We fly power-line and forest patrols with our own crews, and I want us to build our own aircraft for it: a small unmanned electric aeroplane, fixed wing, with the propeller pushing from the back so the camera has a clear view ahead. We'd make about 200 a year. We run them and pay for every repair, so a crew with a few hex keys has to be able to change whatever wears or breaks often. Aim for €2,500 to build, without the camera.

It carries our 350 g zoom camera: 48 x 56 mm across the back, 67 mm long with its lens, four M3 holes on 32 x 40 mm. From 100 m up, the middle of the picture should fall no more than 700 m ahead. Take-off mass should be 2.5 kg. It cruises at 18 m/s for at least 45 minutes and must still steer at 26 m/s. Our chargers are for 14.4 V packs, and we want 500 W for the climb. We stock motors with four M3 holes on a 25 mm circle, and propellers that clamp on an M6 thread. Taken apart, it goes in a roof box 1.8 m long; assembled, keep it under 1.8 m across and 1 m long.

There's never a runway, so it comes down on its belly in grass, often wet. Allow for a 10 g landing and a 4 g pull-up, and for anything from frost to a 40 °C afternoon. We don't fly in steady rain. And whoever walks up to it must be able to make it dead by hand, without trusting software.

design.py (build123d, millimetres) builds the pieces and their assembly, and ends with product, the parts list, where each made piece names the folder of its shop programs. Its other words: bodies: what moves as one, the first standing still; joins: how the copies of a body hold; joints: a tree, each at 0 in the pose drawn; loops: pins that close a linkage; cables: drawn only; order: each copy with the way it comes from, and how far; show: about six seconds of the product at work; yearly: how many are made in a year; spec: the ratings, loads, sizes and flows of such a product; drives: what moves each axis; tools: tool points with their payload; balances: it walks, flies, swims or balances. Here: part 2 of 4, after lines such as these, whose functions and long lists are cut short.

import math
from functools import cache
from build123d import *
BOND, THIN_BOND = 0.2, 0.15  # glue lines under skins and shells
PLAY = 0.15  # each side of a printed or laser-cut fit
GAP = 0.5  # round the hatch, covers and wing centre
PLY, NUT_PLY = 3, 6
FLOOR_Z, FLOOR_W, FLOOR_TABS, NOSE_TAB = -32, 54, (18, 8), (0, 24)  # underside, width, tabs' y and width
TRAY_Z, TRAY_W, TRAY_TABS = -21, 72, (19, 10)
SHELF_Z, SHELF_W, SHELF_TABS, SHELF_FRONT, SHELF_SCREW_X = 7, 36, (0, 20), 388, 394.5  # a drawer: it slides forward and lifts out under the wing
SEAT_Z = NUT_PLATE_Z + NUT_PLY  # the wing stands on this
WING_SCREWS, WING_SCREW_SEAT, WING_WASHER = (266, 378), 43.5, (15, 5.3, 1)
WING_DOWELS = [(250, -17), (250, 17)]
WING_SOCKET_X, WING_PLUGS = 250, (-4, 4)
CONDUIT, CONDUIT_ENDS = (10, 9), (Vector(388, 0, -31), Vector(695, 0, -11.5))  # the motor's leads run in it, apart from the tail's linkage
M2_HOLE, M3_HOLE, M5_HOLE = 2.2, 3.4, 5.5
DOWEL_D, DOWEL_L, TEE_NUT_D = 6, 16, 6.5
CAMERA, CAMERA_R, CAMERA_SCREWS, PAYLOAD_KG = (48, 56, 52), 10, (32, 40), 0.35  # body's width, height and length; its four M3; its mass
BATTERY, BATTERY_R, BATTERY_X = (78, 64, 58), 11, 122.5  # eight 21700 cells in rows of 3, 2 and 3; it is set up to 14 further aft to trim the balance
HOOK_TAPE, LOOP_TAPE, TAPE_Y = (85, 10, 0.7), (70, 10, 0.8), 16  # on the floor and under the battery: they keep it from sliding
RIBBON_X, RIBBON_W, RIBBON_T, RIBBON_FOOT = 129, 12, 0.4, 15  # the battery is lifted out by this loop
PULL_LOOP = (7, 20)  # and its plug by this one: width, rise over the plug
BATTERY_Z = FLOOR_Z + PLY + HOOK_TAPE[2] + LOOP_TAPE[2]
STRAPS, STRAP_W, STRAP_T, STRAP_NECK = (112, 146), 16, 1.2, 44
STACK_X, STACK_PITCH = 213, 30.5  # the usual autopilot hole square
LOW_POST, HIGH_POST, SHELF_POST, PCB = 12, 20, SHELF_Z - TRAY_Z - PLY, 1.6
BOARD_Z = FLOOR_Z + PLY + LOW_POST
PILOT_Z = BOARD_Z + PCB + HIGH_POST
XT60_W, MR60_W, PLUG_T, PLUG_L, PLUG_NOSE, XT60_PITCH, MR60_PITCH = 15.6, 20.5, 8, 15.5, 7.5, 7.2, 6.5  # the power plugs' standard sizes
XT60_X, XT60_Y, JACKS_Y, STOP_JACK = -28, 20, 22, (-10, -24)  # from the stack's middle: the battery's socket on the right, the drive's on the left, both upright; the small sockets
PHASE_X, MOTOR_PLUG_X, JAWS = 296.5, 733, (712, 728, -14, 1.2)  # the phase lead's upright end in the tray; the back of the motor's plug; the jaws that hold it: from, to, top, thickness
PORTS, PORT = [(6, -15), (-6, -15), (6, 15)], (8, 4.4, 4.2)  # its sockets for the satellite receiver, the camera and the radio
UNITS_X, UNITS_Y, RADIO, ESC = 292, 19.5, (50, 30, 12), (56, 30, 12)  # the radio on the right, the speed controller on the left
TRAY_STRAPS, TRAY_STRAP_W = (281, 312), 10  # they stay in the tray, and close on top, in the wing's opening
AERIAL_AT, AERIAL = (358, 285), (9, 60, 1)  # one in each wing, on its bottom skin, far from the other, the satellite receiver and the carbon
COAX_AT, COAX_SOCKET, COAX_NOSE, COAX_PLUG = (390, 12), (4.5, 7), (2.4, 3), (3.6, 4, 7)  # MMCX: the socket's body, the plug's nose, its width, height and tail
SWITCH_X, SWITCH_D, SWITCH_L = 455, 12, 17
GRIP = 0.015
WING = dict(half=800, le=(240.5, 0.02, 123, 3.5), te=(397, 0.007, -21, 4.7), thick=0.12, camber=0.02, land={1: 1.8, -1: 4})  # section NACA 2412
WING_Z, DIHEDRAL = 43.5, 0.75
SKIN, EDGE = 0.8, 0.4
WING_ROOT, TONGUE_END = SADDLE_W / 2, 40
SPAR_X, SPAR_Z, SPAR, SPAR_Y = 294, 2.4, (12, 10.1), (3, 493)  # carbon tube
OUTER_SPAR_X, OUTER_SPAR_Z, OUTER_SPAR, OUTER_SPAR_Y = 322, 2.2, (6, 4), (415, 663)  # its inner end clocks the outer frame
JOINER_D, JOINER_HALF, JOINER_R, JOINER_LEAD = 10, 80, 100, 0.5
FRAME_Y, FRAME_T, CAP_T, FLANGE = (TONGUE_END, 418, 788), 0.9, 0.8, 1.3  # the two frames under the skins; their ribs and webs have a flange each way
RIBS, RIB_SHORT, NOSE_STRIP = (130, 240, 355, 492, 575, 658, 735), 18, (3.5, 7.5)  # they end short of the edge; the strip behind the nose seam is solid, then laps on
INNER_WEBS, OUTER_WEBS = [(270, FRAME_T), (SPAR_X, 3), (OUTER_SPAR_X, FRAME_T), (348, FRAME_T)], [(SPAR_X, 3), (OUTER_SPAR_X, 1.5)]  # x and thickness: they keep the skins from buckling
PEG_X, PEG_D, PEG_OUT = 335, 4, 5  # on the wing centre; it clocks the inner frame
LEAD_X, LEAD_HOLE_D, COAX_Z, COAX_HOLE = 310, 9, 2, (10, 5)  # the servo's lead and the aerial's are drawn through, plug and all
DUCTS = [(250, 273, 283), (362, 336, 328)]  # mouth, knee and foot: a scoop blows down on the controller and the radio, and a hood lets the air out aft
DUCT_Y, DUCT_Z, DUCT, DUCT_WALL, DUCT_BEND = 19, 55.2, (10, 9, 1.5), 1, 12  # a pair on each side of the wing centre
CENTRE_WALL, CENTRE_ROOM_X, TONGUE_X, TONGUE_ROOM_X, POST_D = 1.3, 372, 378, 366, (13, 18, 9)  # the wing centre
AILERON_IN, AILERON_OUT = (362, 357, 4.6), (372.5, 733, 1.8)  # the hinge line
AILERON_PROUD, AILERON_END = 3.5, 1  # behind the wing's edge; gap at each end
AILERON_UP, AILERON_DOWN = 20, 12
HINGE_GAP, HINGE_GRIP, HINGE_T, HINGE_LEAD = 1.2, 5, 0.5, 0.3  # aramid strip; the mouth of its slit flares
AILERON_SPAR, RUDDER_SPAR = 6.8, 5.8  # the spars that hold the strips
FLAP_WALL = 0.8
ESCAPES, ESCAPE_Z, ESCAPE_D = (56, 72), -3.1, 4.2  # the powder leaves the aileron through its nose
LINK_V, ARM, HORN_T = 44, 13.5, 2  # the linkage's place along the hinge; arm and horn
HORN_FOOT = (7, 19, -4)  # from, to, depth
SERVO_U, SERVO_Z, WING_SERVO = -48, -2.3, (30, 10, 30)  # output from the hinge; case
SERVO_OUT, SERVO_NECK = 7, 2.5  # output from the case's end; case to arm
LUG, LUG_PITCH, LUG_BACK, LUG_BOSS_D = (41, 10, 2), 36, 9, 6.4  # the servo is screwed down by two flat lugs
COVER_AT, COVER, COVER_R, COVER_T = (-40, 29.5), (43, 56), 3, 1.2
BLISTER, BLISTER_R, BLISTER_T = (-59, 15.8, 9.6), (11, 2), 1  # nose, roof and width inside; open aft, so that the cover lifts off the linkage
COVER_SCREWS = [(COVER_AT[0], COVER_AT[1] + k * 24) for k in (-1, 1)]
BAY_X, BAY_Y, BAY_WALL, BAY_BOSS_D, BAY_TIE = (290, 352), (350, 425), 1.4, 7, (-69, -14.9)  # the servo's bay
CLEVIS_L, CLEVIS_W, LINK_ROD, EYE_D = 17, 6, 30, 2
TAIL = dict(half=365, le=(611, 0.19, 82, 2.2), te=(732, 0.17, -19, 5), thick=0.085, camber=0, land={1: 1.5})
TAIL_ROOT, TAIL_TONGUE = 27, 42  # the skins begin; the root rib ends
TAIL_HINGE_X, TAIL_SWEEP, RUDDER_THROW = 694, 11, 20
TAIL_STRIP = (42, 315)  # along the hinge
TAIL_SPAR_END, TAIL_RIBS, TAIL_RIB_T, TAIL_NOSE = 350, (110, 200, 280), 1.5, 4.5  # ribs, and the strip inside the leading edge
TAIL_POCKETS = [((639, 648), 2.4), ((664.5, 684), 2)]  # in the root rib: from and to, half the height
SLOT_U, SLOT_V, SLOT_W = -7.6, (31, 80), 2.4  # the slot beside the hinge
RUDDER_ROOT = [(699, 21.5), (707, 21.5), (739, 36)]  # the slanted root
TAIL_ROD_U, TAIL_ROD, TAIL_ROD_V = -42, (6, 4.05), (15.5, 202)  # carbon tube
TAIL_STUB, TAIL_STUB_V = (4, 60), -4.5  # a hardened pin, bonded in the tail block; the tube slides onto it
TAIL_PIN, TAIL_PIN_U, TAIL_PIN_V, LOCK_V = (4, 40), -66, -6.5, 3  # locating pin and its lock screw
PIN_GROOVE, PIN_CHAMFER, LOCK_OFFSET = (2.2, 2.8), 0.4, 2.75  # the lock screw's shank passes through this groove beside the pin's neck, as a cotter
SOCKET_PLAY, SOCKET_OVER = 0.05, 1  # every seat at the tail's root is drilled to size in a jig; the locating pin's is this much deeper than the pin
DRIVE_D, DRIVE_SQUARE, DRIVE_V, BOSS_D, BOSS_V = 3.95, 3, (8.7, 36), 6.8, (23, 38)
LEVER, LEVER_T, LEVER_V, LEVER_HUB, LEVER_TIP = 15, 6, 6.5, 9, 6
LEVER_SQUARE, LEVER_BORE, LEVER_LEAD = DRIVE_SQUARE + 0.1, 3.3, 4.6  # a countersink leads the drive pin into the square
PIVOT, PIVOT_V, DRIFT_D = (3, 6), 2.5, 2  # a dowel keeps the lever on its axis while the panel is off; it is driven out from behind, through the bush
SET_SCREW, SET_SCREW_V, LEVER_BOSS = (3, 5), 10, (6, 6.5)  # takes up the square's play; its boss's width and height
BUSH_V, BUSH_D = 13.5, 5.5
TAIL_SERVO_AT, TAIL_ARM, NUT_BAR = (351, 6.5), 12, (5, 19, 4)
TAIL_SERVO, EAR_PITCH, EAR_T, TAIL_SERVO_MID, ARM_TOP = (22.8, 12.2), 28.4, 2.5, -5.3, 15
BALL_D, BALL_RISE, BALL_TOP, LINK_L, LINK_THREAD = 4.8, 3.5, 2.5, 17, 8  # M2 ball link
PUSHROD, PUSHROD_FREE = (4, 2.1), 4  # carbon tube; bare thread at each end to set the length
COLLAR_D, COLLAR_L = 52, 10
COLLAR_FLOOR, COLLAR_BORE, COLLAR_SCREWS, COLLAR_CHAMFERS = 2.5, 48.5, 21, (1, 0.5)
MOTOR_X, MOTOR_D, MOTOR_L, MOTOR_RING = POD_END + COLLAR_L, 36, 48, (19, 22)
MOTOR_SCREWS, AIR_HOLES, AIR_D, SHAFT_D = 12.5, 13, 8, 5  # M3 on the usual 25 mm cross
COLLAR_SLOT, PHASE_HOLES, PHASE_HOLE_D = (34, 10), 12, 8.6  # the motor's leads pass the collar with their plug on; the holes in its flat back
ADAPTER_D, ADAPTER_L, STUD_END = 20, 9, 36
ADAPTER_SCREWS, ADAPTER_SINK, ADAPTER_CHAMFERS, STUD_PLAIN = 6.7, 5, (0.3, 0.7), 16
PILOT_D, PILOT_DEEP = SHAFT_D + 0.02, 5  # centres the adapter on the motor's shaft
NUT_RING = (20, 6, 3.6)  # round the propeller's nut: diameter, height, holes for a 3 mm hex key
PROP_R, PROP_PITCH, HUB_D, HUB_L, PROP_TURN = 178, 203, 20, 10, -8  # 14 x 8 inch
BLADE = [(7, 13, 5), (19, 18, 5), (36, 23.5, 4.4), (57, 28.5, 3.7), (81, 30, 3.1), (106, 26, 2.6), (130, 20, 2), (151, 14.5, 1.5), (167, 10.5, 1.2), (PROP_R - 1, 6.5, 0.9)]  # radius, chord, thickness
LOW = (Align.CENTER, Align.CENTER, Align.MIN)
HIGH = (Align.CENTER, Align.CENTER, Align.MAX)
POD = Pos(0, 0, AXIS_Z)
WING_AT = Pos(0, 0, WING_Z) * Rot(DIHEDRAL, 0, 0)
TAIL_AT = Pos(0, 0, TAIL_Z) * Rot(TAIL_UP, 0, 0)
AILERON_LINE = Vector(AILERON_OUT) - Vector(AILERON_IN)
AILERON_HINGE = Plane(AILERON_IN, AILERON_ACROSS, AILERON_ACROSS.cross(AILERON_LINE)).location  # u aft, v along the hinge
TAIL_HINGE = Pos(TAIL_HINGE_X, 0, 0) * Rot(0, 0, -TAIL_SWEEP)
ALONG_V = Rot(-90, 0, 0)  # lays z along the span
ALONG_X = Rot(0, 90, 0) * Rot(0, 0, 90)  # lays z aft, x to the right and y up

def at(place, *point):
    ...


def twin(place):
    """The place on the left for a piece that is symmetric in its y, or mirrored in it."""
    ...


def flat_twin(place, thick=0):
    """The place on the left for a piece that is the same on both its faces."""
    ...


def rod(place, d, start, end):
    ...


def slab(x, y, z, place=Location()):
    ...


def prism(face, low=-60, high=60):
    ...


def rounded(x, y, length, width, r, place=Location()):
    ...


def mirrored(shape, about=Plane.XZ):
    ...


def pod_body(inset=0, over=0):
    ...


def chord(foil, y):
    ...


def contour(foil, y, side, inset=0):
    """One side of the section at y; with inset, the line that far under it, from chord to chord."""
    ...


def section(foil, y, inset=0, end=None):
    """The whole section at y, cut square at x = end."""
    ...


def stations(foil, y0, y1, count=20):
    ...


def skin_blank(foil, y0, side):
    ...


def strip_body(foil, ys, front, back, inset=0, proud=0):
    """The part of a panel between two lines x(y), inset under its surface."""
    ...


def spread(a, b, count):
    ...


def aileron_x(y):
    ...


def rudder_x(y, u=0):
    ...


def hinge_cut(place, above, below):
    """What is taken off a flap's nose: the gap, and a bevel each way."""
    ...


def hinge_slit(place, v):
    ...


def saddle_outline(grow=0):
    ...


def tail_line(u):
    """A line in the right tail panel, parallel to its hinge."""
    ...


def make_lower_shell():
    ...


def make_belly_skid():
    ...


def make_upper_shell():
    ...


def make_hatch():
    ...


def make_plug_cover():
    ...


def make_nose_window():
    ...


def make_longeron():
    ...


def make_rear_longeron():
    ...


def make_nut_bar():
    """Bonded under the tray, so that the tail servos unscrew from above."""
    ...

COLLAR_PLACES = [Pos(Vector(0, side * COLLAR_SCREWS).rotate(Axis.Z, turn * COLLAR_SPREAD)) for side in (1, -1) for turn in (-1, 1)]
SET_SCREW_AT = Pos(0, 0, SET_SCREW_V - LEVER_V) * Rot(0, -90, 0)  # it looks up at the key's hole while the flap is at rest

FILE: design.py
def make_tail_lever():
    with BuildPart() as lever:
        with BuildSketch():
            with BuildLine():
                lean = math.degrees(math.asin((LEVER_HUB - LEVER_TIP) / 2 / LEVER))
                hub = CenterArc((0, 0), LEVER_HUB / 2, 90 - lean, 180 + 2 * lean)
                tip = CenterArc((LEVER, 0), LEVER_TIP / 2, lean - 90, 180 - 2 * lean)
                Line(hub @ 1, tip @ 0)
                Line(tip @ 1, hub @ 0)
            make_face()
            RectangleRounded(LEVER_BOSS[1], LEVER_BOSS[0], 1, align=(Align.MAX, Align.CENTER))
            Rectangle(LEVER_SQUARE, LEVER_SQUARE, mode=Mode.SUBTRACT)
            with Locations((LEVER, 0)):
                Circle(1, mode=Mode.SUBTRACT)  # M2
        extrude(amount=LEVER_T)
        with Locations((0, 0, LEVER_T)):
            CounterSinkHole(LEVER_BORE / 2, LEVER_LEAD / 2, counter_sink_angle=90)
        add(rod(SET_SCREW_AT, SET_SCREW[0], 0, LEVER_HUB), mode=Mode.SUBTRACT)  # M3
    return lever.part


def make_tail_pin():
    with BuildPart() as piece:
        add(pin(*TAIL_PIN, PIN_CHAMFER))
        with Locations((0, 0, LOCK_V - TAIL_PIN_V)):
            Cylinder(TAIL_PIN[0], PIN_GROOVE[1], mode=Mode.SUBTRACT)
            Cylinder(PIN_GROOVE[0] / 2, PIN_GROOVE[1])
    return piece.part


DRIVE_L, DRIVE_FLATS, DRIVE_CHAMFER = DRIVE_V[1] - DRIVE_V[0], (LEVER_V + LEVER_T + 0.2 - DRIVE_V[0], 11), 0.7


def make_drive_pin():
    with BuildPart() as pin:
        Cylinder(DRIVE_D / 2, DRIVE_L, align=LOW)
        chamfer(pin.edges().filter_by(GeomType.CIRCLE), DRIVE_CHAMFER)
        for z, length in ((0, DRIVE_FLATS[0]), (DRIVE_L - DRIVE_FLATS[1], DRIVE_FLATS[1])):
            with BuildSketch(Plane.XY.offset(z)):
                Circle(DRIVE_D)
                Rectangle(DRIVE_SQUARE, DRIVE_SQUARE, mode=Mode.SUBTRACT)
            extrude(amount=length, mode=Mode.SUBTRACT)
    return pin.part


TAIL_SERVO_PLACE = Pos(*TAIL_SERVO_AT, TRAY_Z + PLY)
LEVER_PLACE = tail_line(0) * Pos(0, 0, LEVER_V) * Rot(0, 0, 90)
ARM_BALL_PLACE = TAIL_SERVO_PLACE * Pos(0, TAIL_ARM, ARM_TOP + BALL_RISE)
LEVER_BALL_PLACE = LEVER_PLACE * Pos(LEVER, 0, -BALL_RISE) * Rot(180, 0, 0)
ARM_BALL, LEVER_BALL = ARM_BALL_PLACE.position, LEVER_BALL_PLACE.position
PUSHROD_WAY = (LEVER_BALL - ARM_BALL).normalized()
PUSHROD_L = round((LEVER_BALL - ARM_BALL).length - 2 * (LINK_L + PUSHROD_FREE))


# ================================================================ tail panels
def tail_trim():
    """What is routed off a tail skin: all behind the hinge, the boss's notch and the slot."""
    u, notch = -HINGE_GAP / 2, -BOSS_D / 2 - 0.5
    with BuildSketch() as trim:
        Polygon((notch, 0), (90, 0), (90, 420), (u, 420), (u, BOSS_V[1] + 1), (notch, BOSS_V[1] + 1), align=None)
        fillet(trim.vertices().sort_by_distance((notch, BOSS_V[1] + 1, 0))[0], 1.2)
        with Locations((SLOT_U, sum(SLOT_V) / 2)):
            SlotOverall(SLOT_V[1] - SLOT_V[0], SLOT_W, rotation=90)
    return [f.moved(TAIL_HINGE) for f in trim.faces()]


@cache
def make_tail_skin_a():
    with BuildPart() as skin:
        add(skin_blank(TAIL, TAIL_ROOT, 1))
        add([prism(f) for f in tail_trim()], mode=Mode.SUBTRACT)
    return skin.part


def make_tail_skin_b():
    return mirrored(make_tail_skin_a(), Plane.XY)


def tail_stretch(ys, inset=0):
    return Solid.make_loft([section(TAIL, y, inset, rudder_x(y, -1 if inset else 2)) for y in ys])


ROOT_HOLES = [(TAIL_HINGE * Pos(u, 0, 0) * ALONG_V, d + 2 * SOCKET_PLAY) for u, d in ((TAIL_ROD_U, TAIL_ROD[0]), (TAIL_PIN_U, TAIL_PIN[0]))]  # line, bore


@cache
def make_right_tail_frame():
    spar_face = lambda y: rudder_x(y, -HINGE_GAP / 2 - RUDDER_SPAR + 0.05)
    bays = zip([TAIL_TONGUE, *(y + TAIL_RIB_T for y in TAIL_RIBS)], [*TAIL_RIBS, TAIL_SPAR_END - TAIL_RIB_T])
    with BuildPart() as frame:
        add(tail_stretch([10, TAIL_ROOT - BOND]))  # root fairing
        add(pod_body(-BOND).moved(TAIL_AT.inverse()), mode=Mode.SUBTRACT)
        add(tail_stretch(stations(TAIL, TAIL_ROOT - 1, TAIL_SPAR_END, 14), SKIN + BOND))
        with BuildSketch():
            for y0, y1 in bays:
                with BuildLine():
                    nose = Spline(*[(chord(TAIL, y)[0] + TAIL_NOSE, y) for y in spread(y0, y1, 5)])
                    Polyline(nose @ 1, (spar_face(y1), y1), (spar_face(y0), y0), nose @ 0)
                make_face()
        extrude(amount=20, both=True, mode=Mode.SUBTRACT)
        add(prism(max(tail_trim(), key=lambda f: f.area)), mode=Mode.SUBTRACT)
        add(hinge_slit(TAIL_HINGE, (TAIL_STRIP[0] - 1, TAIL_STRIP[1] + 1)), mode=Mode.SUBTRACT)
        add([rod(line, bore, 0, TAIL_TONGUE) for line, bore in ROOT_HOLES], mode=Mode.SUBTRACT)
        add(rod(ROOT_HOLES[0][0], TAIL_ROD[0] + 2 * PLAY, TAIL_TONGUE, TAIL_ROD_V[1] + 5), mode=Mode.SUBTRACT)
        add([slab(x, (0, TAIL_TONGUE + 1), (-z, z)) for x, z in TAIL_POCKETS], mode=Mode.SUBTRACT)
    return frame.part


def make_left_tail_frame():
    return mirrored(make_right_tail_frame())


def make_ruddervator():
    boss = TAIL_HINGE * ALONG_V
    (x0, y0), (x1, y1), (x2, y2) = RUDDER_ROOT
    with BuildPart() as flap:
        add(strip_body(TAIL, stations(TAIL, 18, TAIL["half"], 16), lambda y: rudder_x(y, -2), lambda y: chord(TAIL, y)[1]))
        add(hinge_cut(TAIL_HINGE, RUDDER_THROW, RUDDER_THROW), mode=Mode.SUBTRACT)
        with BuildSketch():
            Polygon((x0 - 20, 0), (x2 + 20, 0), (x2 + 20, y2 + 20 * (y2 - y1) / (x2 - x1)), (x1, y1), (x0 - 20, y0), align=None)
        extrude(amount=20, both=True, mode=Mode.SUBTRACT)
        add(rod(boss, BOSS_D, *BOSS_V))
        hollow = lambda y: rudder_x(y, 7) + 0.62 * (chord(TAIL, y)[1] - rudder_x(y, 7))
        add(strip_body(TAIL, stations(TAIL, 19, 320, 8), lambda y: rudder_x(y, 6.6), hollow, FLAP_WALL), mode=Mode.SUBTRACT)
        add(hinge_slit(TAIL_HINGE, (TAIL_STRIP[0] - 1, TAIL_STRIP[1] + 1)), mode=Mode.SUBTRACT)
        half = DRIVE_SQUARE / 2 + PLAY
        add(slab((-half, half), (BOSS_V[0], DRIVE_V[1] + PLAY), (-half, half), TAIL_HINGE), mode=Mode.SUBTRACT)
        add(rod(boss, DRIVE_D + 0.25, BOSS_V[0] - 3, DRIVE_V[1] - DRIVE_FLATS[1] + PLAY), mode=Mode.SUBTRACT)
    return flap.part


def hinge_strip(length):
    with BuildPart() as strip:
        with BuildSketch():
            Rectangle(HINGE_GAP + 2 * HINGE_GRIP - 2 * PLAY, length, align=(Align.CENTER, Align.MIN))
        extrude(amount=HINGE_T / 2, both=True)
    return strip.part


def make_tail_hinge():
    return hinge_strip(TAIL_STRIP[1] - TAIL_STRIP[0])


# ================================================================ wing
NOTCH_Y = (AILERON_IN[1] - AILERON_END, AILERON_OUT[1] + AILERON_END)


def aileron_notch():
    with BuildSketch() as notch:
        Polygon(*[(aileron_x(y) - HINGE_GAP / 2, y) for y in NOTCH_Y[::-1]], *[(WING["te"][0] + 20, y) for y in NOTCH_Y], align=None)
        fillet(notch.vertices().sort_by(Axis.X)[:2], 1.1)
    return notch.face()


def cover_outline(grow=0):
    x, y, _ = at(AILERON_HINGE, *COVER_AT, 0)
    return rounded(0, 0, COVER[0] + 2 * grow, COVER[1] + 2 * grow, COVER_R + grow, Pos(x, y) * Rot(0, 0, -math.degrees(math.atan2(AILERON_LINE.X, AILERON_LINE.Y))))


@cache
def make_right_top_skin():
    with BuildPart() as skin:
        add(skin_blank(WING, WING_ROOT, 1))
        add([prism(aileron_notch()), prism(cover_outline())], mode=Mode.SUBTRACT)
    return skin.part


@cache
def make_right_bottom_skin():
    with BuildPart() as skin:
        add(skin_blank(WING, WING_ROOT, -1))
        add(prism(aileron_notch()), mode=Mode.SUBTRACT)
    return skin.part


def make_left_top_skin():
    return mirrored(make_right_top_skin())


def make_left_bottom_skin():
    return mirrored(make_right_bottom_skin())


def spar_line(x=SPAR_X, z=SPAR_Z):
    return Pos(x, 0, z) * ALONG_V


def coax_way(y0, y1):
    with BuildPart() as way:
        with BuildSketch(Plane.XZ.offset(-y1)):
            with Locations((AERIAL_AT[0], COAX_Z)):
                SlotOverall(*COAX_HOLE)
        extrude(amount=y1 - y0)
    return way.part


def duct(mouth, knee, foot, y, grow=0):
    """From its mouth on top of the wing down into the pod."""
    with BuildPart() as passage:
        with BuildLine(Plane.XZ.offset(-y)) as path:
            FilletPolyline((mouth, DUCT_Z), (knee, DUCT_Z), (foot, SEAT_Z - 5), radius=DUCT_BEND)
        with BuildSketch(Plane.YZ.offset(mouth)):
            with Locations((y, DUCT_Z)):
                RectangleRounded(DUCT[0] + 2 * grow, DUCT[1] + 2 * grow, DUCT[2] + grow)
        sweep(path=path.line)
        split(bisect_by=Plane.XY.offset(SEAT_Z))
    return passage.part


def make_wing_centre():
    half, inset = WING_ROOT - GAP, SKIN + BOND
    lift = Pos(0, -WING_ROOT, at(WING_AT, 0, WING_ROOT, 0).Z)
    middle = lambda wire, width: Solid.extrude(Face(wire).moved(Pos(0, -width, 0) * lift), (0, 2 * width, 0))
    stub = lambda y0, y1, deep, end: Solid.make_loft([section(WING, y, deep, end) for y in (y0, y1)]).moved(WING_AT)
    posts = [rod(Pos(x, 0, 0), d, z, 70) for x in WING_SCREWS for d, z in zip(POST_D, (0, WING_SCREW_SEAT - 3))] + [rod(Pos(x, y, 0), POST_D[2], 0, 70) for x, y in WING_DOWELS]
    webs = [slab((200, 400), (-0.8, 0.8), (0, 70)), slab((SPAR_X - 7.4, SPAR_X + 7.4), (-50, 50), (WING_Z - 5.2, 70))]
    solid = posts[0].fuse(*posts[1:], *webs)
    with BuildPart() as centre:
        add(pod_body())
        add(prism(saddle_outline(-GAP), SEAT_Z), mode=Mode.INTERSECT)
        add(middle(section(WING, WING_ROOT), half))
        tongue = stub(half - 1, TONGUE_END, inset, TONGUE_X)
        add([tongue, mirrored(tongue)])
        room = (pod_body(CENTRE_WALL) & prism(saddle_outline(-GAP - 1.4), SEAT_Z - 1)).fuse(middle(section(WING, WING_ROOT, CENTRE_WALL, CENTRE_ROOM_X), half - 1.7))
        add(room.cut(solid), mode=Mode.SUBTRACT)
        pocket = stub(half + 0.6, TONGUE_END + 1, inset + 1.1, TONGUE_ROOM_X).cut(webs[1], slab((PEG_X - 0.6, PEG_X + 0.6), (0, 50), (0, 70)))
        add([pocket, mirrored(pocket)], mode=Mode.SUBTRACT)
        peg = pin(PEG_D, TONGUE_END + PEG_OUT - half, 0.6).moved(WING_AT * spar_line(PEG_X) * Pos(0, 0, half - 1))
        add([peg, mirrored(peg)])
        add([duct(*way, side * DUCT_Y, DUCT_WALL) for way in DUCTS for side in (-1, 1)])
        add([duct(*way, side * DUCT_Y) for way in DUCTS for side in (-1, 1)], mode=Mode.SUBTRACT)
        for place in (WING_AT * spar_line(), twin(WING_AT * spar_line())):
            add(rod(place, SPAR[0] + 2 * PLAY, SPAR_Y[0] - PLAY, 50), mode=Mode.SUBTRACT)
        add(rod(spar_line(SPAR_X, WING_Z + SPAR_Z), JOINER_D + 0.6, -5, 5), mode=Mode.SUBTRACT)
        add(rod(Pos(LEAD_X, 0, WING_Z + SPAR_Z) * ALONG_V, LEAD_HOLE_D, -50, 50), mode=Mode.SUBTRACT)
        add(coax_way(-half - 2, half + 2).moved(Pos(0, 0, lift.position.Z)), mode=Mode.SUBTRACT)
        for x in WING_SCREWS:
            with Locations((x, 0, 60)):
                CounterBoreHole(M5_HOLE / 2, (WING_WASHER[0] + GAP) / 2, 60 - WING_SCREW_SEAT)
            add(rod(Pos(x, 0, SEAT_Z), 7.2, 0, 1.2), mode=Mode.SUBTRACT)  # the tee nut's barrel
        add([rod(Pos(x, y, SEAT_Z), DOWEL_D + 2 * PLAY, 0, DOWEL_L - NUT_PLY) for x, y in WING_DOWELS], mode=Mode.SUBTRACT)
    return centre.part


def make_wing_joiner():
    turn = math.radians(DIHEDRAL)
    with BuildPart() as joiner:
        with BuildLine(Plane.YZ) as path:
            FilletPolyline(*[(side * JOINER_HALF * math.cos(turn), abs(side) * JOINER_HALF * math.sin(turn)) for side in (-1, 0, 1)], radius=JOINER_R)
        with BuildSketch(Plane(path.line @ 0, z_dir=path.line % 0)):
            Circle(JOINER_D / 2)
        sweep(path=path.line)
        chamfer([e for f in joiner.faces().filter_by(GeomType.PLANE) for e in f.edges()], JOINER_LEAD)
    return joiner.part


CASE_U = (SERVO_U - SERVO_OUT, SERVO_U - SERVO_OUT + WING_SERVO[0])
CASE_V = (LINK_V - SERVO_NECK - WING_SERVO[2], LINK_V - SERVO_NECK)
CASE_Z = (SERVO_Z - WING_SERVO[1] / 2, SERVO_Z + WING_SERVO[1] / 2)
LUG_SCREWS = [(sum(CASE_U) / 2 + k * LUG_PITCH / 2, CASE_V[1] - LUG_BACK) for k in (-1, 1)]
LUG_SEAT = SERVO_Z - LUG[2] / 2
BAY_INSERTS = [AILERON_HINGE * Pos(u, v, z) for screws, z in ((COVER_SCREWS, CASE_Z[1]), (LUG_SCREWS, LUG_SEAT)) for u, v in screws]
COVER_SEAT = CASE_Z[1] + 1.6


def wing_core(y0, y1, inset):
    return Solid.make_loft([section(WING, y, inset) for y in stations(WING, y0, y1, 14)])


def frame_bays(y0, y1, webs, nose, flange):
    """What is open in a wing frame, seen from above: all but the nose strip, the ribs and the webs."""
    ys = stations(WING, y0 - 1, y1 + 1, 12)
    ribs = [y0 + FRAME_T / 2, *(y for y in RIBS if y0 < y < y1), y1 - FRAME_T / 2]
    with BuildPart() as bays:
        with BuildSketch():
            with BuildLine():
                front = Spline(*[(chord(WING, y)[0] + nose, y) for y in ys])
                Polyline(front @ 1, (WING["te"][0] + 10, ys[-1]), (WING["te"][0] + 10, ys[0]), front @ 0)
            make_face()
            with Locations(*[(chord(WING, y)[1] - RIB_SHORT, y) for y in ribs]):
                Rectangle(200, FRAME_T + 2 * flange, align=(Align.MAX, Align.CENTER), mode=Mode.SUBTRACT)
            for x, thick in webs:
                with Locations((x, 0)):
                    Rectangle(thick + 2 * flange, min(RIBS[3] if x == SPAR_X else y1, y1), align=(Align.CENTER, Align.MIN), mode=Mode.SUBTRACT)
        extrude(amount=20, both=True)
    return bays.part


def wing_frame(y0, y1, webs):
    """Fills the skins at the nose, and carries them on ribs and webs of I section."""
    behind = lambda y: (aileron_x(y) - HINGE_GAP / 2 - AILERON_SPAR - PLAY, y)
    hollow = wing_core(y0 - 1, min(y1 + 1, RIBS[-1]), SKIN + BOND + CAP_T)
    with BuildPart() as frame:
        add(wing_core(y0, y1, SKIN + BOND))
        add(frame_bays(y0, y1, webs, NOSE_STRIP[1], FLANGE), mode=Mode.SUBTRACT)
        add(hollow & frame_bays(y0, y1, webs, NOSE_STRIP[0], 0), mode=Mode.SUBTRACT)
        with BuildSketch():  # the aileron spar lies against the ribs' ends
            Polygon(*map(behind, NOTCH_Y[::-1]), *[(WING["te"][0] + 20, y) for y in NOTCH_Y], align=None)
        extrude(amount=20, both=True, mode=Mode.SUBTRACT)
    return frame.part


def spar_bores():
    return [rod(spar_line(), SPAR[0] + 2 * PLAY, 0, SPAR_Y[1] + 3), rod(spar_line(OUTER_SPAR_X, OUTER_SPAR_Z), OUTER_SPAR[0] + 2 * PLAY, OUTER_SPAR_Y[0] - PLAY, OUTER_SPAR_Y[1] + 3)]


@cache
def make_right_inner_frame():
    grow = lambda span, by: (span[0] - by, span[1] + by)
    bay = slab(grow(CASE_U, BAY_WALL + PLAY), grow(CASE_V, BAY_WALL + PLAY), (-15, LUG_SEAT), AILERON_HINGE).fuse(
        *[rod(place, d, -15, 0) for place, d in zip(BAY_INSERTS, (BAY_BOSS_D, BAY_BOSS_D, LUG_BOSS_D, LUG_BOSS_D))],
        slab(BAY_TIE, grow((LUG_SCREWS[0][1],) * 2, BAY_WALL / 2), (-15, LUG_SEAT), AILERON_HINGE),  # ties the bay to the webs
        slab(grow((OUTER_SPAR_X,) * 2, OUTER_SPAR[0]), (OUTER_SPAR_Y[0] - 5, FRAME_Y[1]), (-15, OUTER_SPAR_Z + 4.2)))  # the outer spar's seat
    with BuildPart() as frame:
        add([wing_frame(*FRAME_Y[:2], INNER_WEBS), bay & bay_body(SKIN + THIN_BOND)])
        add([prism(cover_outline()) & slab((-80, 0), (-20, 80), (CASE_Z[1], 20), AILERON_HINGE),  # the cover's room
             slab(grow(CASE_U, PLAY), grow(CASE_V, PLAY), (-20, 10), AILERON_HINGE),
             slab((SERVO_U - 6, CASE_U[1] - 3), (CASE_V[1] - 1, LINK_V + 3), (CASE_Z[0] + 0.5, 10), AILERON_HINGE),  # the arm swings here
             *[rod(place, 3, -3, 1) for place in BAY_INSERTS], *[rod(place, 2.2, -20, 1) for place in BAY_INSERTS]], mode=Mode.SUBTRACT)  # M2 inserts
        add([*spar_bores(), rod(spar_line(PEG_X), PEG_D + 2 * PLAY, 0, TONGUE_END + PEG_OUT),
             rod(spar_line(LEAD_X), LEAD_HOLE_D, 0, NOTCH_Y[0] + 2), coax_way(0, AERIAL_AT[1])], mode=Mode.SUBTRACT)
    return frame.part


@cache
def make_right_outer_frame():
    with BuildPart() as frame:
        add(wing_frame(*FRAME_Y[1:], OUTER_WEBS))
        add(spar_bores(), mode=Mode.SUBTRACT)
    return frame.part


def make_left_inner_frame():
    return mirrored(make_right_inner_frame())


def make_left_outer_frame():
    return mirrored(make_right_outer_frame())


@cache
def make_right_aileron_spar():
    nose = HINGE_GAP / 2
    with BuildPart() as spar:
        add(strip_body(WING, spread(NOTCH_Y[0] + PLAY, NOTCH_Y[1] - PLAY, 6), lambda y: aileron_x(y) - nose - AILERON_SPAR, lambda y: aileron_x(y) - nose, SKIN + THIN_BOND))
        add(hinge_slit(AILERON_HINGE, (-5, 400)), mode=Mode.SUBTRACT)
    return spar.part


def make_left_aileron_spar():
    return mirrored(make_right_aileron_spar())


@cache
def make_right_aileron():
    back = lambda y: chord(WING, y)[1] + AILERON_PROUD
    hollow = lambda y: aileron_x(y) + 0.68 * (back(y) - aileron_x(y))
    foot, heel, sole = HORN_FOOT
    with BuildPart() as flap:
        add(strip_body(WING, spread(AILERON_IN[1], AILERON_OUT[1], 6), lambda y: aileron_x(y) - 2, back, proud=AILERON_PROUD))
        add(hinge_cut(AILERON_HINGE, 4, AILERON_DOWN + 2), mode=Mode.SUBTRACT)
        room = strip_body(WING, spread(NOTCH_Y[0], NOTCH_Y[1], 6), lambda y: aileron_x(y) + 6.6, hollow, FLAP_WALL, AILERON_PROUD)
        add(room.cut(slab((0, 50), (LINK_V - 3, LINK_V + 3), (-20, 20), AILERON_HINGE)), mode=Mode.SUBTRACT)
        add(hinge_slit(AILERON_HINGE, (-5, 400)), mode=Mode.SUBTRACT)
        add([rod(AILERON_HINGE * Pos(0, v, ESCAPE_Z) * ALONG_X, ESCAPE_D, 0, 9) for v in ESCAPES], mode=Mode.SUBTRACT)
        add(slab((foot - PLAY, heel + PLAY), (LINK_V - HORN_T / 2 - PLAY, LINK_V + HORN_T / 2 + PLAY), (sole, 20), AILERON_HINGE), mode=Mode.SUBTRACT)
    return flap.part


def make_left_aileron():
    return mirrored(make_right_aileron())


AILERON_STRIP = (2, round(AILERON_LINE.length) - 2)


def make_aileron_hinge():
    return hinge_strip(AILERON_STRIP[1] - AILERON_STRIP[0])


def make_aileron_horn():
    foot, heel, sole = HORN_FOOT
    with BuildPart() as horn:
        with BuildSketch():
            with BuildLine():
                eye = CenterArc((0, ARM), 3, 50, 170)
                Polyline(eye @ 1, (foot, 2.5), (foot, sole), (heel, sole), (heel, 0), eye @ 0)
            make_face()
            with Locations((0, ARM)):
                Circle(EYE_D / 2, mode=Mode.SUBTRACT)
        extrude(amount=HORN_T, dir=(0, 0, 1))
    return horn.part


def bay_body(inset):
    return strip_body(WING, spread(*BAY_Y, 3), lambda y: BAY_X[0], lambda y: BAY_X[1], inset)


def blister(grow=0):
    """Over the servo's arm and its clevis."""
    nose, roof, width = BLISTER
    with BuildPart() as hood:
        with BuildSketch(Plane.XZ.offset(-LINK_V)) as side:
            with Locations((nose - grow, roof + grow)):
                Rectangle(-nose, roof + grow, align=(Align.MIN, Align.MAX))
            fillet(side.vertices().group_by(Axis.X)[0].sort_by(Axis.Y)[-1], BLISTER_R[0] + grow)
        extrude(amount=width / 2 + grow, both=True)
        fillet([e for e in hood.edges() if e.center().Z > 1 and e.center().X < -5 and abs(e.center().Y - LINK_V) > 1], BLISTER_R[1] + grow)
    return hood.part.moved(AILERON_HINGE)


@cache
def make_right_servo_cover():
    feet = [rod(AILERON_HINGE * Pos(u, v, 0), BAY_BOSS_D, -20, 20) for u, v in COVER_SCREWS]
    with BuildPart() as cover:
        add([bay_body(0), blister(BLISTER_T)])
        add(prism(cover_outline(-GAP)), mode=Mode.INTERSECT)
        add(bay_body(COVER_T).cut(*feet), mode=Mode.SUBTRACT)
        add([slab((-80, 0), (-20, 80), (-20, CASE_Z[1]), AILERON_HINGE), blister()], mode=Mode.SUBTRACT)
        for u, v in COVER_SCREWS:
            with Locations(AILERON_HINGE * Pos(u, v, 20)):
                CounterBoreHole(2.4 / 2, 2.2, 20 - COVER_SEAT)
    return cover.part


def make_left_servo_cover():
    return mirrored(make_right_servo_cover())


# ================================================================ drive
def make_motor_collar():
    with BuildPart() as collar:
        Cylinder(COLLAR_D / 2, COLLAR_L - PLAY, align=HIGH)
        chamfer(collar.edges().group_by(Axis.Z)[-1], COLLAR_CHAMFERS[0])
        with Locations((0, 0, -COLLAR_FLOOR)):
            Cylinder(COLLAR_BORE / 2, COLLAR_L, align=HIGH, mode=Mode.SUBTRACT)
        chamfer(collar.edges().group_by(Axis.Z)[0].sort_by(SortBy.RADIUS)[0], COLLAR_CHAMFERS[1])
        with BuildSketch():
            SlotOverall(*COLLAR_SLOT, rotation=90)
        extrude(amount=-COLLAR_FLOOR, mode=Mode.SUBTRACT)
        with PolarLocations(AIR_HOLES, 2):
            Hole(AIR_D / 2)
        with PolarLocations(MOTOR_SCREWS, 4, 45):
            Hole(3.2 / 2)
        with Locations(*COLLAR_PLACES):
            Hole(2.7 / 2)
    return collar.part


def make_propeller_adapter():
    with BuildPart() as adapter:
        Cylinder(ADAPTER_D / 2, ADAPTER_L, align=LOW)
        chamfer(adapter.edges().filter_by(GeomType.CIRCLE), ADAPTER_CHAMFERS[0])
        Cylinder(3, STUD_END, align=LOW)  # M6
        chamfer(adapter.edges().group_by(Axis.Z)[-1], ADAPTER_CHAMFERS[1])
        Cylinder(PILOT_D / 2, PILOT_DEEP, align=LOW, mode=Mode.SUBTRACT)
        with Locations((0, 0, ADAPTER_L)):
            with PolarLocations(ADAPTER_SCREWS, 4):
                CounterBoreHole(2.9 / 2, 4.8 / 2, ADAPTER_SINK)
    return adapter.part


def make_nut_ring():
    """Bonded round the propeller's lock nut, which a hex key in one of the holes turns."""
    d, high, hole = NUT_RING
    with BuildPart() as ring:
        Cylinder(d / 2, high, align=LOW)
        chamfer(ring.edges().filter_by(GeomType.CIRCLE), 0.5)
        with BuildSketch():
            RegularPolygon(10 / 2 + THIN_BOND, 6, major_radius=False, rotation=30)
        extrude(amount=high, mode=Mode.SUBTRACT)
        with Locations((0, 0, high / 2)):
            with PolarLocations(d / 2, 3):
                Cylinder(hole / 2, d / 2, rotation=(0, 90, 0), mode=Mode.SUBTRACT)
    return ring.part


# ================================================================ bought
def make_propeller():
    wires = []
    for r, width, thick in BLADE:
        angle = min(math.degrees(math.atan(PROP_PITCH / (2 * math.pi * r))), 14 + 1.2 * r, 35)
        place = Pos(r, -min(r / 20, 1.5), HUB_L / 2) * Rot(angle, 0, 0)
        us = [0, 0.04, 0.15, 0.35, 0.6, 0.82, 1]
        swell = lambda u: thick * 1.3 * math.sqrt(u) * (1 - u) + 0.2 * u
        sides = [Edge.make_spline([at(place, 0, width * (u - 0.5), side * swell(u) - 0.1 * width * u * (1 - u)) for u in us], parameters=list(range(7))) for side in (1, -1)]
        wires.append(Wire([*sides, Edge.make_line(sides[0] @ 1, sides[1] @ 1)]))
    blade = Solid.make_loft(wires)
    with BuildPart() as propeller:
        Cylinder(HUB_D / 2, HUB_L, align=LOW, rotation=(0, 0, 90))
        add([blade, blade.rotate(Axis.Z, 180)])
        Hole(3.03)
    return propeller.part


BEARINGS, BEARING = (1.5, 38), (5, 11, 5)  # 685ZZ
STATOR_Z = (21, 41)

def make_motor_base():
    with BuildPart() as base:
        Cylinder(MOTOR_D / 2, MOTOR_RING[0] - 0.5, align=LOW)
        with Locations((0, 0, 4.5)):
            Cylinder(MOTOR_D / 2 - 1.4, MOTOR_L, align=LOW, mode=Mode.SUBTRACT)
        with PolarLocations(PHASE_HOLES, 4):
            Cylinder(PHASE_HOLE_D / 2, 6, align=LOW, mode=Mode.SUBTRACT)
        with Locations((0, 0, 11.5)):
            with PolarLocations(MOTOR_D / 2, 8, 22.5):
                Cylinder(3, 5, rotation=(0, 90, 0), mode=Mode.SUBTRACT)  # cooling windows
        Cylinder(6.75, BEARINGS[1] + BEARING[2], align=LOW)
        Hole(4.5)
        for z in (BEARINGS[0] - 2, BEARINGS[1]):
            with Locations((0, 0, z)):
                Cylinder(BEARING[1] / 2, BEARING[2] + 2, align=LOW, mode=Mode.SUBTRACT)
        with PolarLocations(MOTOR_SCREWS, 4, 45):
            Cylinder(1.5, 6, align=LOW, mode=Mode.SUBTRACT)
    return base.part


def make_motor_stator():
    with BuildPart() as stator:
        with BuildSketch(Plane.XY.offset(STATOR_Z[0])):
            Circle(14.2)
            Circle(13.2, mode=Mode.SUBTRACT)
            with PolarLocations(14, 12, 15):
                Rectangle(3, 1.4, mode=Mode.SUBTRACT)
            Circle(8.6)
            Circle(6.75, mode=Mode.SUBTRACT)
        extrude(amount=STATOR_Z[1] - STATOR_Z[0])
        with Locations((0, 0, sum(STATOR_Z) / 2)):
            with PolarLocations(10.8, 12):
                Box(5, 4, STATOR_Z[1] - STATOR_Z[0] + 5)  # twelve coils
    return stator.part


def make_motor_bell():
    with BuildPart() as bell:
        with Locations((0, 0, MOTOR_L)):
            Cylinder(MOTOR_D / 2, MOTOR_L - MOTOR_RING[1], align=HIGH)
        chamfer(bell.edges().group_by(Axis.Z)[-1], 1.5)
        Cylinder(MOTOR_D / 2 - 1.4, MOTOR_L - 4, align=LOW, mode=Mode.SUBTRACT)
        with Locations((0, 0, MOTOR_RING[1])):
            with PolarLocations(15.65, 14):
                Box(2.2, 5, STATOR_Z[1] - MOTOR_RING[1], align=LOW)  # fourteen magnets
        with BuildSketch(Plane.XY.offset(MOTOR_L)):
            with PolarLocations(13.2, 6):
                SlotOverall(9, 4, rotation=90)
            with PolarLocations(ADAPTER_SCREWS, 4):
                Circle(1.25)
            Circle(SHAFT_D / 2)
        extrude(amount=-4, mode=Mode.SUBTRACT)
    return bell.part


def make_motor_shaft():
    with BuildPart() as shaft:
        Cylinder(SHAFT_D / 2, MOTOR_L + PILOT_DEEP - 1, align=LOW)
        chamfer(shaft.edges().filter_by(GeomType.CIRCLE), 0.4)
        with Locations((0, 0, BEARINGS[0])):
            Cylinder(3.4, 0.6, align=HIGH)  # circlip
        with Locations((0, 0, BEARINGS[1] + BEARING[2])):
            Cylinder(3.4, 1, align=LOW)  # spacer
    return shaft.part


def tube(outer, bore, length):
    with BuildPart() as piece:
        with BuildSketch():
            Circle(outer / 2)
            Circle(bore / 2, mode=Mode.SUBTRACT)
        extrude(amount=length)
    return piece.part


def insert(d, length):
    with BuildPart() as piece:
        Cylinder((d + 1) / 2, length, align=HIGH)
        Hole(d / 2)
    return piece.part


def pin(d, length, lead):
    with BuildPart() as piece:
        Cylinder(d / 2, length, align=LOW)
        chamfer(piece.edges().filter_by(GeomType.CIRCLE), lead)
    return piece.part


def screw(d, length, head, high, key, dome=False):
    with BuildPart() as piece:
        Cylinder(d / 2, length, align=HIGH)
        chamfer(piece.edges().group_by(Axis.Z)[0], 0.12 * d)
        if head:
            Cylinder(head / 2, high, align=LOW)
            fillet(piece.edges().group_by(Axis.Z)[-1], high * (0.8 if dome else 0.1))
        with BuildSketch(Plane.XY.offset(high)):
            RegularPolygon(key / 2, 6, major_radius=False)
        extrude(amount=-0.55 * (high or d), mode=Mode.SUBTRACT)
    return piece.part


def hexagon(flats, high, d, collar=0):
    """A nut, with or without a nylon collar above."""
    with BuildPart() as piece:
        with BuildSketch():
            RegularPolygon(flats / 2, 6, major_radius=False, rotation=30)
        extrude(amount=high)
        if collar:
            Cylinder(flats * 0.47, high + collar, align=LOW)
        with Locations((0, 0, high + collar)):
            Hole(d / 2)
    return piece.part


def make_link_rod():
    with BuildPart() as link:
        Cylinder(1, LINK_ROD, align=HIGH)  # M2 all along
        chamfer(link.edges().filter_by(GeomType.CIRCLE), 0.24)
    return link.part


def make_tee_nut():
    with BuildPart() as nut:
        Cylinder(8.5, 1.2, align=LOW)
        with PolarLocations(6, 3):
            Hole(1.1)  # the epoxy keys into these
        Cylinder(TEE_NUT_D / 2, 6.8, align=HIGH)
        Hole(2.5)
    return nut.part


def make_bush():
    with BuildPart() as bush:
        Cylinder(9.5 / 2, 0.75, align=LOW)
        Cylinder(BUSH_D / 2, 3.25, align=HIGH)
        chamfer(bush.edges().group_by(Axis.Z)[0], 0.3)
        Hole(2)
    return bush.part


def make_wing_servo_case():
    """The output is the z axis; the arm swings in z = 0."""
    with BuildPart() as case:
        with Locations((WING_SERVO[0] / 2 - SERVO_OUT, 0, -SERVO_NECK)):
            Box(*WING_SERVO, align=HIGH)
        fillet(case.edges().filter_by(Axis.Z), 0.8)
        with BuildSketch(Plane.XZ):
            with Locations((WING_SERVO[0] / 2 - SERVO_OUT, -SERVO_NECK - LUG_BACK)):
                RectangleRounded(LUG[0], LUG[1], 2)
                with GridLocations(LUG_PITCH, 0, 2, 1):
                    Circle(M2_HOLE / 2, mode=Mode.SUBTRACT)
        extrude(amount=LUG[2] / 2, both=True)
        with Locations((0, 0, -SERVO_NECK)):
            Hole(2.05, 5)
    return case.part


def make_wing_servo_output():
    with BuildPart() as output:
        with BuildSketch():
            Circle(3.5)
            with Locations((ARM / 2, 0)):
                SlotOverall(ARM + 4.6, 4.6)
            with Locations((ARM, 0)):
                Circle(EYE_D / 2, mode=Mode.SUBTRACT)
        extrude(amount=HORN_T / 2, both=True)
        Cylinder(2, SERVO_NECK + 4.9, align=HIGH)
        Cylinder(1.8, HORN_T / 2 + 1, align=LOW)  # the arm's screw
    return output.part


def make_clevis():
    """Its pin is the z axis, its rod lies along +x."""
    with BuildPart() as clevis:
        with BuildSketch():
            with Locations((3.5, 0)):
                SlotOverall(12, 5)
        extrude(amount=CLEVIS_W / 2, both=True)
        add(rod(Rot(0, 90, 0), 4, 7, CLEVIS_L))
        Box(12, 6, HORN_T + 0.2, mode=Mode.SUBTRACT)
        Hole(EYE_D / 2)
        add(rod(Rot(0, 90, 0), 2, CLEVIS_L - 9, CLEVIS_L), mode=Mode.SUBTRACT)
    return clevis.part


CLIP, CLIP_Z = (4, 1.5, 0.4), -CLEVIS_W - 0.55  # DIN 6799, near the pin's foot


def make_clevis_pin():
    with BuildPart() as piece:
        Cylinder((EYE_D - 0.04) / 2, CLEVIS_W + 1.4, align=HIGH)
        chamfer(piece.edges().group_by(Axis.Z)[0], 0.25)
        Cylinder(1.75, 0.8, align=LOW)
        with Locations((0, 0, CLIP_Z + CLIP[2] / 2)):
            Cylinder(EYE_D, CLIP[2] + 0.05, mode=Mode.SUBTRACT)
            Cylinder(CLIP[1] / 2, CLIP[2] + 0.05)
    return piece.part


def make_clip():
    with BuildPart() as clip:
        add(tube(*CLIP))
        Box(CLIP[0], 0.85 * CLIP[1], 1, align=(Align.MIN, Align.CENTER, Align.MIN), mode=Mode.SUBTRACT)
    return clip.part


def make_tail_servo_case():
    with BuildPart() as case:
        with Locations((TAIL_SERVO_MID, 0, -15.9)):
            Box(*TAIL_SERVO, 22.7, align=LOW)
        fillet(case.edges().filter_by(Axis.Z), 0.6)
        with BuildSketch():
            with Locations((TAIL_SERVO_MID, 0)):
                RectangleRounded(EAR_PITCH + 4.6, TAIL_SERVO[1], 1)
                with GridLocations(EAR_PITCH, 0, 2, 1):
                    Circle(1.1, mode=Mode.SUBTRACT)
        extrude(amount=EAR_T)
        Cylinder(5.8, 10.8, align=LOW)
        with Locations((-6.6, 0, 0)):
            Cylinder(2.8, 10.8, align=LOW)
        with Locations((0, 0, 10.8)):
            Hole(2.45, 4)
    return case.part


def make_tail_servo_output():
    """The arm points along +x."""
    with BuildPart() as output:
        with BuildSketch(Plane.XY.offset(ARM_TOP)):
            with Locations((TAIL_ARM / 2, 0)):
                SlotOverall(TAIL_ARM + 5, 5)
            with Locations((TAIL_ARM, 0)):
                Circle(1, mode=Mode.SUBTRACT)  # M2
        extrude(amount=-3)
        with Locations((0, 0, ARM_TOP)):
            Cylinder(3.6, 3.8, align=HIGH)
            Cylinder(2.4, 8.1, align=HIGH)
            Cylinder(1.8, 1, align=LOW)  # the arm's screw
    return output.part


def make_link_ball():
    with BuildPart() as ball:
        Sphere(BALL_D / 2)
        Cylinder(1.5, BALL_RISE, align=HIGH)
        Cylinder(1.5, BALL_TOP, align=LOW)
        Hole(1.05)
    return ball.part


def make_link_socket():
    """Its shank lies along +x."""
    with BuildPart() as socket:
        Cylinder(3.6, 2.4)
        with Locations((5, 0, 0)):
            Box(6, 3.6, 2.4)
        add(rod(Rot(0, 90, 0), 4, 6.5, LINK_L))
        Sphere(BALL_D / 2 + 0.03, mode=Mode.SUBTRACT)
        add(rod(Rot(0, 90, 0), 2, LINK_L - LINK_THREAD, LINK_L), mode=Mode.SUBTRACT)
    return socket.part


def block(size, r=2):
    with BuildPart() as piece:
        Box(*size, align=LOW)
        fillet(piece.edges().filter_by(Axis.Z), r)
    return piece.part


def make_camera():
    """z = 0 is its back; it looks along -z."""
    with BuildPart() as camera:
        with BuildSketch():
            RectangleRounded(CAMERA[0], CAMERA[1], CAMERA_R)
        extrude(amount=-CAMERA[2])
        Cylinder(22, CAMERA[2] + 8, align=HIGH)
        Cylinder(14, CAMERA[2] + 15, align=HIGH)
        with Locations((0, 0, -CAMERA[2] - 15)):
            Cylinder(11.5, 1.5, align=LOW, mode=Mode.SUBTRACT)
        with GridLocations(*CAMERA_SCREWS, 2, 2):
            Hole(1.5, 7)
    return camera.part


def make_battery():
    with BuildPart() as battery:
        Box(*BATTERY, align=LOW)
        fillet(battery.edges().filter_by(Axis.X), BATTERY_R)
        fillet(battery.edges().group_by(Axis.X)[0] + battery.edges().group_by(Axis.X)[-1], 1.5)
    return battery.part


def make_battery_strap():
    """Closed round the battery and the floor's neck; z along the pod."""
    with BuildPart() as strap:
        with BuildSketch() as band:
            with BuildLine():
                side, top, neck = BATTERY[1] / 2, BATTERY[2], STRAP_NECK / 2
                knee = CenterArc((side - BATTERY_R, BATTERY_R), BATTERY_R, -50, 50)
                Polyline((0, FLOOR_Z - BATTERY_Z), (neck, FLOOR_Z - BATTERY_Z), knee @ 0)
                shoulder = CenterArc((side - BATTERY_R, top - BATTERY_R), BATTERY_R, 0, 90)
                Line(knee @ 1, shoulder @ 0)
                Line(shoulder @ 1, (0, top))
                mirror(about=Plane.YZ)
            inner = make_face()
            offset(amount=STRAP_T)
            add(inner, mode=Mode.SUBTRACT)
        extrude(band.sketch, STRAP_W / 2, both=True)
    return strap.part


def make_lifting_ribbon():
    """Bonded to the battery's flanks, and slack over its top; z along the pod."""
    with BuildPart() as ribbon:
        with BuildSketch() as band:
            with BuildLine():
                side, top = BATTERY[1] / 2, BATTERY[2]
                shoulder = CenterArc((side - BATTERY_R, top - BATTERY_R), BATTERY_R, 0, 45)
                TangentArc(shoulder @ 1, (-(shoulder @ 1).X, (shoulder @ 1).Y), tangent=shoulder % 1)
                Polyline((0, 0), (side, 0), shoulder @ 0)
                mirror([e for e in edges() if e.center().X > 1], about=Plane.YZ)
            inner = make_face()
            offset(amount=RIBBON_T)
            add(inner, mode=Mode.SUBTRACT)
            Rectangle(2 * BATTERY[1], 2 * RIBBON_FOOT, mode=Mode.SUBTRACT)
        extrude(band.sketch, RIBBON_W / 2, both=True)
    return ribbon.part


def make_pull_loop():
    """A belt bonded round the battery's plug, and a loop over its wires; drawn where the plug sits in its socket."""
    (wide, rise), y, top = PULL_LOOP, XT60_W / 2, 2 * PLUG_L - PLUG_NOSE
    with BuildPart() as loop:
        with Locations((0, 0, top - wide)):
            add(keyed(XT60_W, RIBBON_T, wide))
        add(slab((-wide / 2, wide / 2), (-y - RIBBON_T, y + RIBBON_T), (top - wide, top + rise)))
        with Locations((0, 0, top - wide - 1)):
            add(keyed(XT60_W, 0, wide + 2), mode=Mode.SUBTRACT)
        add(slab((-wide, wide), (-y, y), (top, top + rise - RIBBON_T)), mode=Mode.SUBTRACT)
    return loop.part


def make_tray_strap():
    """Closed round the speed controller, the radio and the tray; z along the pod."""
    wide, high = 2 * UNITS_Y + RADIO[1], RADIO[2] + PLY
    with BuildPart() as strap:
        with BuildSketch():
            RectangleRounded(wide + 2 * STRAP_T, high + 2 * STRAP_T, STRAP_T)
            Rectangle(wide, high, mode=Mode.SUBTRACT)
        extrude(amount=TRAY_STRAP_W / 2, both=True)
    return strap.part


def make_speed_controller():
    with BuildPart() as controller:
        add(block(ESC))
        with Locations((0, 0, ESC[2])):
            with GridLocations(0, 3.6, 1, 7):
                Box(ESC[0] - 14, 1.8, 3, align=HIGH, mode=Mode.SUBTRACT)  # cooling fins
    return controller.part


def make_autopilot():
    with BuildPart() as pilot:
        with BuildSketch():
            RectangleRounded(37, 37, 3)
            with GridLocations(STACK_PITCH, STACK_PITCH, 2, 2):
                Circle(1.6, mode=Mode.SUBTRACT)
        extrude(amount=PCB)
        with Locations((-6, 0, 0)):
            Box(18, 22, PCB + 5, align=LOW)  # sensors and processor under their shield
    return pilot.part


def socket_size(places):
    return 10, places[-1] - places[0] + 5, 7


def servo_socket(places):
    with BuildPart() as socket:
        Box(*socket_size(places), align=LOW)
        with Locations(*[(0, y, 1) for y in places]):
            add(make_servo_plug(-GRIP), mode=Mode.SUBTRACT)
    return socket.part


def make_servo_plug(grow=0):
    with BuildPart() as plug:
        with BuildSketch():
            Rectangle(7.8 + 2 * grow, 2.54 + 2 * grow)
        extrude(amount=12)
        chamfer(plug.edges().filter_by(Axis.Z).group_by(Axis.Y)[0], 0.6)  # key
    return plug.part


def make_port_plug(grow=0):
    with BuildPart() as plug:
        Box(PORT[0] - 1.6 + 2 * grow, PORT[1] - 1.4 + 2 * grow, 6, align=LOW)
        chamfer(plug.edges().filter_by(Axis.Z).group_by(Axis.Y)[0], 0.6)  # key
    return plug.part


def make_port_socket():
    with BuildPart() as socket:
        Box(*PORT, align=LOW)
        with Locations((0, 0, 1)):
            add(make_port_plug(-GRIP), mode=Mode.SUBTRACT)
    return socket.part


def keyed(width, grow, high):
    with BuildPart() as body:
        Box(PLUG_T + 2 * grow, width + 2 * grow, high, align=LOW)
        chamfer(body.edges().filter_by(Axis.Z).group_by(Axis.Y)[0], 2.4 + 0.6 * grow)
    return body.part


def pin_half(width):
    """The half of a power connector that has the pins, in a shroud that is open upward."""
    with BuildPart() as half:
        add(keyed(width, 0, PLUG_L))
        with Locations((0, 0, PLUG_L - PLUG_NOSE)):
            add(keyed(width, -0.9, PLUG_NOSE), mode=Mode.SUBTRACT)
    return half.part


def live_half(width):
    """The half that the current comes from; it is drawn where it sits in the other."""
    with BuildPart() as half:
        with Locations((0, 0, PLUG_L - PLUG_NOSE)):
            add(keyed(width, GRIP - 0.9, PLUG_NOSE))
        with Locations((0, 0, PLUG_L)):
            add(keyed(width, 0, PLUG_L - PLUG_NOSE))
    return half.part


def make_aerial_socket():
    with BuildPart() as socket:
        Cylinder(COAX_SOCKET[0] / 2, COAX_SOCKET[1] + 1, align=HIGH)
        Cylinder(COAX_SOCKET[0] / 2 + 1, 1, align=HIGH)
        Hole(COAX_NOSE[0] / 2, COAX_NOSE[1])
    return socket.part


def make_aerial_plug():
    """Its lead leaves along -x."""
    width, high, tail = COAX_PLUG
    with BuildPart() as plug:
        Box(width, width, high, align=LOW)
        Cylinder(COAX_NOSE[0] / 2 + GRIP, COAX_NOSE[1] - 0.2, align=HIGH)
        add(rod(Pos(0, 0, high / 2) * Rot(0, -90, 0), COAX_NOSE[0], 0, tail))
    return plug.part


def make_arming_switch():
    with BuildPart() as switch:
        Cylinder(SWITCH_D / 2 + 1.5, 1, align=LOW)
        Cylinder(SWITCH_D / 2 - 1.5, 2, align=LOW)
        Cylinder(SWITCH_D / 2, SWITCH_L, align=HIGH)
    return switch.part


# ================================================================ places
def both(place):
    """On the right, then on the left."""
    return [POD * place, POD * twin(place)]


def both_flat(place, thick=0):
    return [POD * place, POD * flat_twin(place, thick)]


def across(x):
    return POD * Pos(x, 0, 0) * ALONG_X


def toward(point, way, up):
    return Plane(point, way, up - way * up.dot(way)).location


WINGS, TAILS = both(WING_AT), both_flat(TAIL_AT)
HINGE_AT = WING_AT * AILERON_HINGE
SERVO_AT = HINGE_AT * Pos(SERVO_U, LINK_V, SERVO_Z) * ALONG_V
ARM_PIN, HORN_PIN = at(HINGE_AT, SERVO_U, LINK_V, SERVO_Z + ARM), at(HINGE_AT, 0, LINK_V, ARM)
LINK_WAY, SPAN_WAY = (HORN_PIN - ARM_PIN).normalized(), Plane(HINGE_AT).y_dir
CLEVISES = [toward(ARM_PIN, LINK_WAY, SPAN_WAY), toward(HORN_PIN, -LINK_WAY, SPAN_WAY)]
SOCKETS = [toward(ARM_BALL, PUSHROD_WAY, Vector(0, 0, 1)), toward(LEVER_BALL, -PUSHROD_WAY, Plane(LEVER_BALL_PLACE).z_dir)]
MOTOR_AT, SPINS = across(MOTOR_X), across(MOTOR_X) * Rot(0, 0, PROP_TURN)
HUB_Z = MOTOR_L + ADAPTER_L
UPSIDE_DOWN = Rot(180, 0, 0)
FLOOR_TOP, TRAY_TOP, SHELF_TOP, BOARD_TOP, PILOT_TOP = FLOOR_Z + PLY, TRAY_Z + PLY, SHELF_Z + PLY, BOARD_Z + PCB, PILOT_Z + PCB
XT60_AT, PAIR_L, MOTOR_PLUG_Z = STACK_X + XT60_X, 2 * PLUG_L - PLUG_NOSE, CONDUIT_ENDS[1].Z
BATTERY_PAIR, DRIVE_PAIR = POD * Pos(XT60_AT, XT60_Y, BOARD_TOP) * Rot(0, 0, 180), POD * Pos(XT60_AT, -XT60_Y, BOARD_TOP + PAIR_L) * Rot(0, 180, 0)
PHASE_PAIRS = [POD * Pos(PHASE_X, 0, TRAY_Z) * Rot(0, 0, 90), POD * Pos(MOTOR_PLUG_X, 0, MOTOR_PLUG_Z) * Rot(90, 0, 0) * Rot(0, -90, 0)]  # at the controller, at the motor
WING_SOCKET_Z = SEAT_Z - socket_size(WING_PLUGS)[2]
LEVERS = both(LEVER_PLACE)
COAX_PLACE = Pos(*COAX_AT, SEAT_Z + 1)


def on_bottom_skin(x, y):
    """A place on the inside of the right bottom skin."""
    inside = lambda x, y: Vector(contour(WING, y, -1, SKIN).intersect(Plane.YZ.offset(x))[0])
    chordwise, spanwise = inside(x + 4, y) - inside(x - 4, y), inside(x, y + 30) - inside(x, y - 30)
    return WING_AT * Plane(inside(x, y), chordwise, chordwise.cross(spanwise)).location


AERIAL_PLACE = on_bottom_skin(*AERIAL_AT) * Pos(0, 0, THIN_BOND)


if __name__ == "__main__":
    longeron, rear_longeron, strap, tray_strap = make_longeron(), make_rear_longeron(), make_battery_strap(), make_tray_strap()
    tee_nut, plug, aerial, phase_socket, phase_plug = make_tee_nut(), make_servo_plug(), block(AERIAL, 1), live_half(MR60_W), pin_half(MR60_W)
    nut_bar, port_socket, port_plug, wing_washer = make_nut_bar(), make_port_socket(), make_port_plug(), tube(*WING_WASHER)
    coax_socket, coax_plug, hook_tape, loop_tape, stub, pivot = make_aerial_socket(), make_aerial_plug(), block(HOOK_TAPE), block(LOOP_TAPE), pin(*TAIL_STUB, 0.6), pin(*PIVOT, 0.3)
    skin_a, skin_b, ruddervator, tail_hinge, lever, drive_pin = make_tail_skin_a(), make_tail_skin_b(), make_ruddervator(), make_tail_hinge(), make_tail_lever(), make_drive_pin()
    aileron_hinge, horn, clevis, clevis_pin, clip = make_aileron_hinge(), make_aileron_horn(), make_clevis(), make_clevis_pin(), make_clip()
    pushrod, ball, link_socket, bush, tail_pin = tube(*PUSHROD, PUSHROD_L), make_link_ball(), make_link_socket(), make_bush(), make_tail_pin()
    wing_case, wing_output, tail_case, tail_output = make_wing_servo_case(), make_wing_servo_output(), make_tail_servo_case(), make_tail_servo_output()
    spar, outer_spar, tail_spar = tube(*SPAR, SPAR_Y[1] - SPAR_Y[0]), tube(*OUTER_SPAR, OUTER_SPAR_Y[1] - OUTER_SPAR_Y[0]), tube(*TAIL_ROD, TAIL_ROD_V[1] - TAIL_ROD_V[0])
    outer_ring, inner_ring = tube(BEARING[1], 7.2, BEARING[2]), tube(7.1, BEARING[0], BEARING[2])
    cap_m2x8, cap_m2x10, cap_m25x8, cap_m3x30 = screw(2, 8, 3.8, 2, 1.5), screw(2, 10, 3.8, 2, 1.5), screw(2.5, 8, 4.5, 2.5, 2), screw(3, 30, 5.5, 3, 2.5)
    button_m3x6, button_m3x8, button_m5x20 = screw(3, 6, 5.7, 1.65, 2, True), screw(3, 8, 5.7, 1.65, 2, True), screw(5, 20, 9.5, 2.75, 3, True)
    cover_screw, lock_screw, set_screw = screw(2, 5, 3.8, 2, 1.5), screw(3, 10, 5.7, 1.65, 2, True), screw(*SET_SCREW, 0, 0, 1.5)
    dowel, link_rod = pin(DOWEL_D, DOWEL_L, 0.6), make_link_rod()
    insert_m2, insert_m25, insert_m3 = insert(2, 3), insert(2.5, 5), insert(3, 4)
    nut_m2, high_spacer = hexagon(4, 1.6, 2), tube(6, 3.2, HIGH_POST)
    assembly = Compound(children=[
        POD * make_lower_shell(),  # Lower shell-1
        POD * make_belly_skid(),  # Belly skid-1
        POD * make_upper_shell(),  # Upper shell-1
        POD * make_nose_window(),  # Nose window-1
        POD * Pos(0, 0, -BOND) * make_hatch(),  # Hatch-1
        POD * Pos(0, 0, -BOND) * make_plug_cover(),  # Plug cover-1
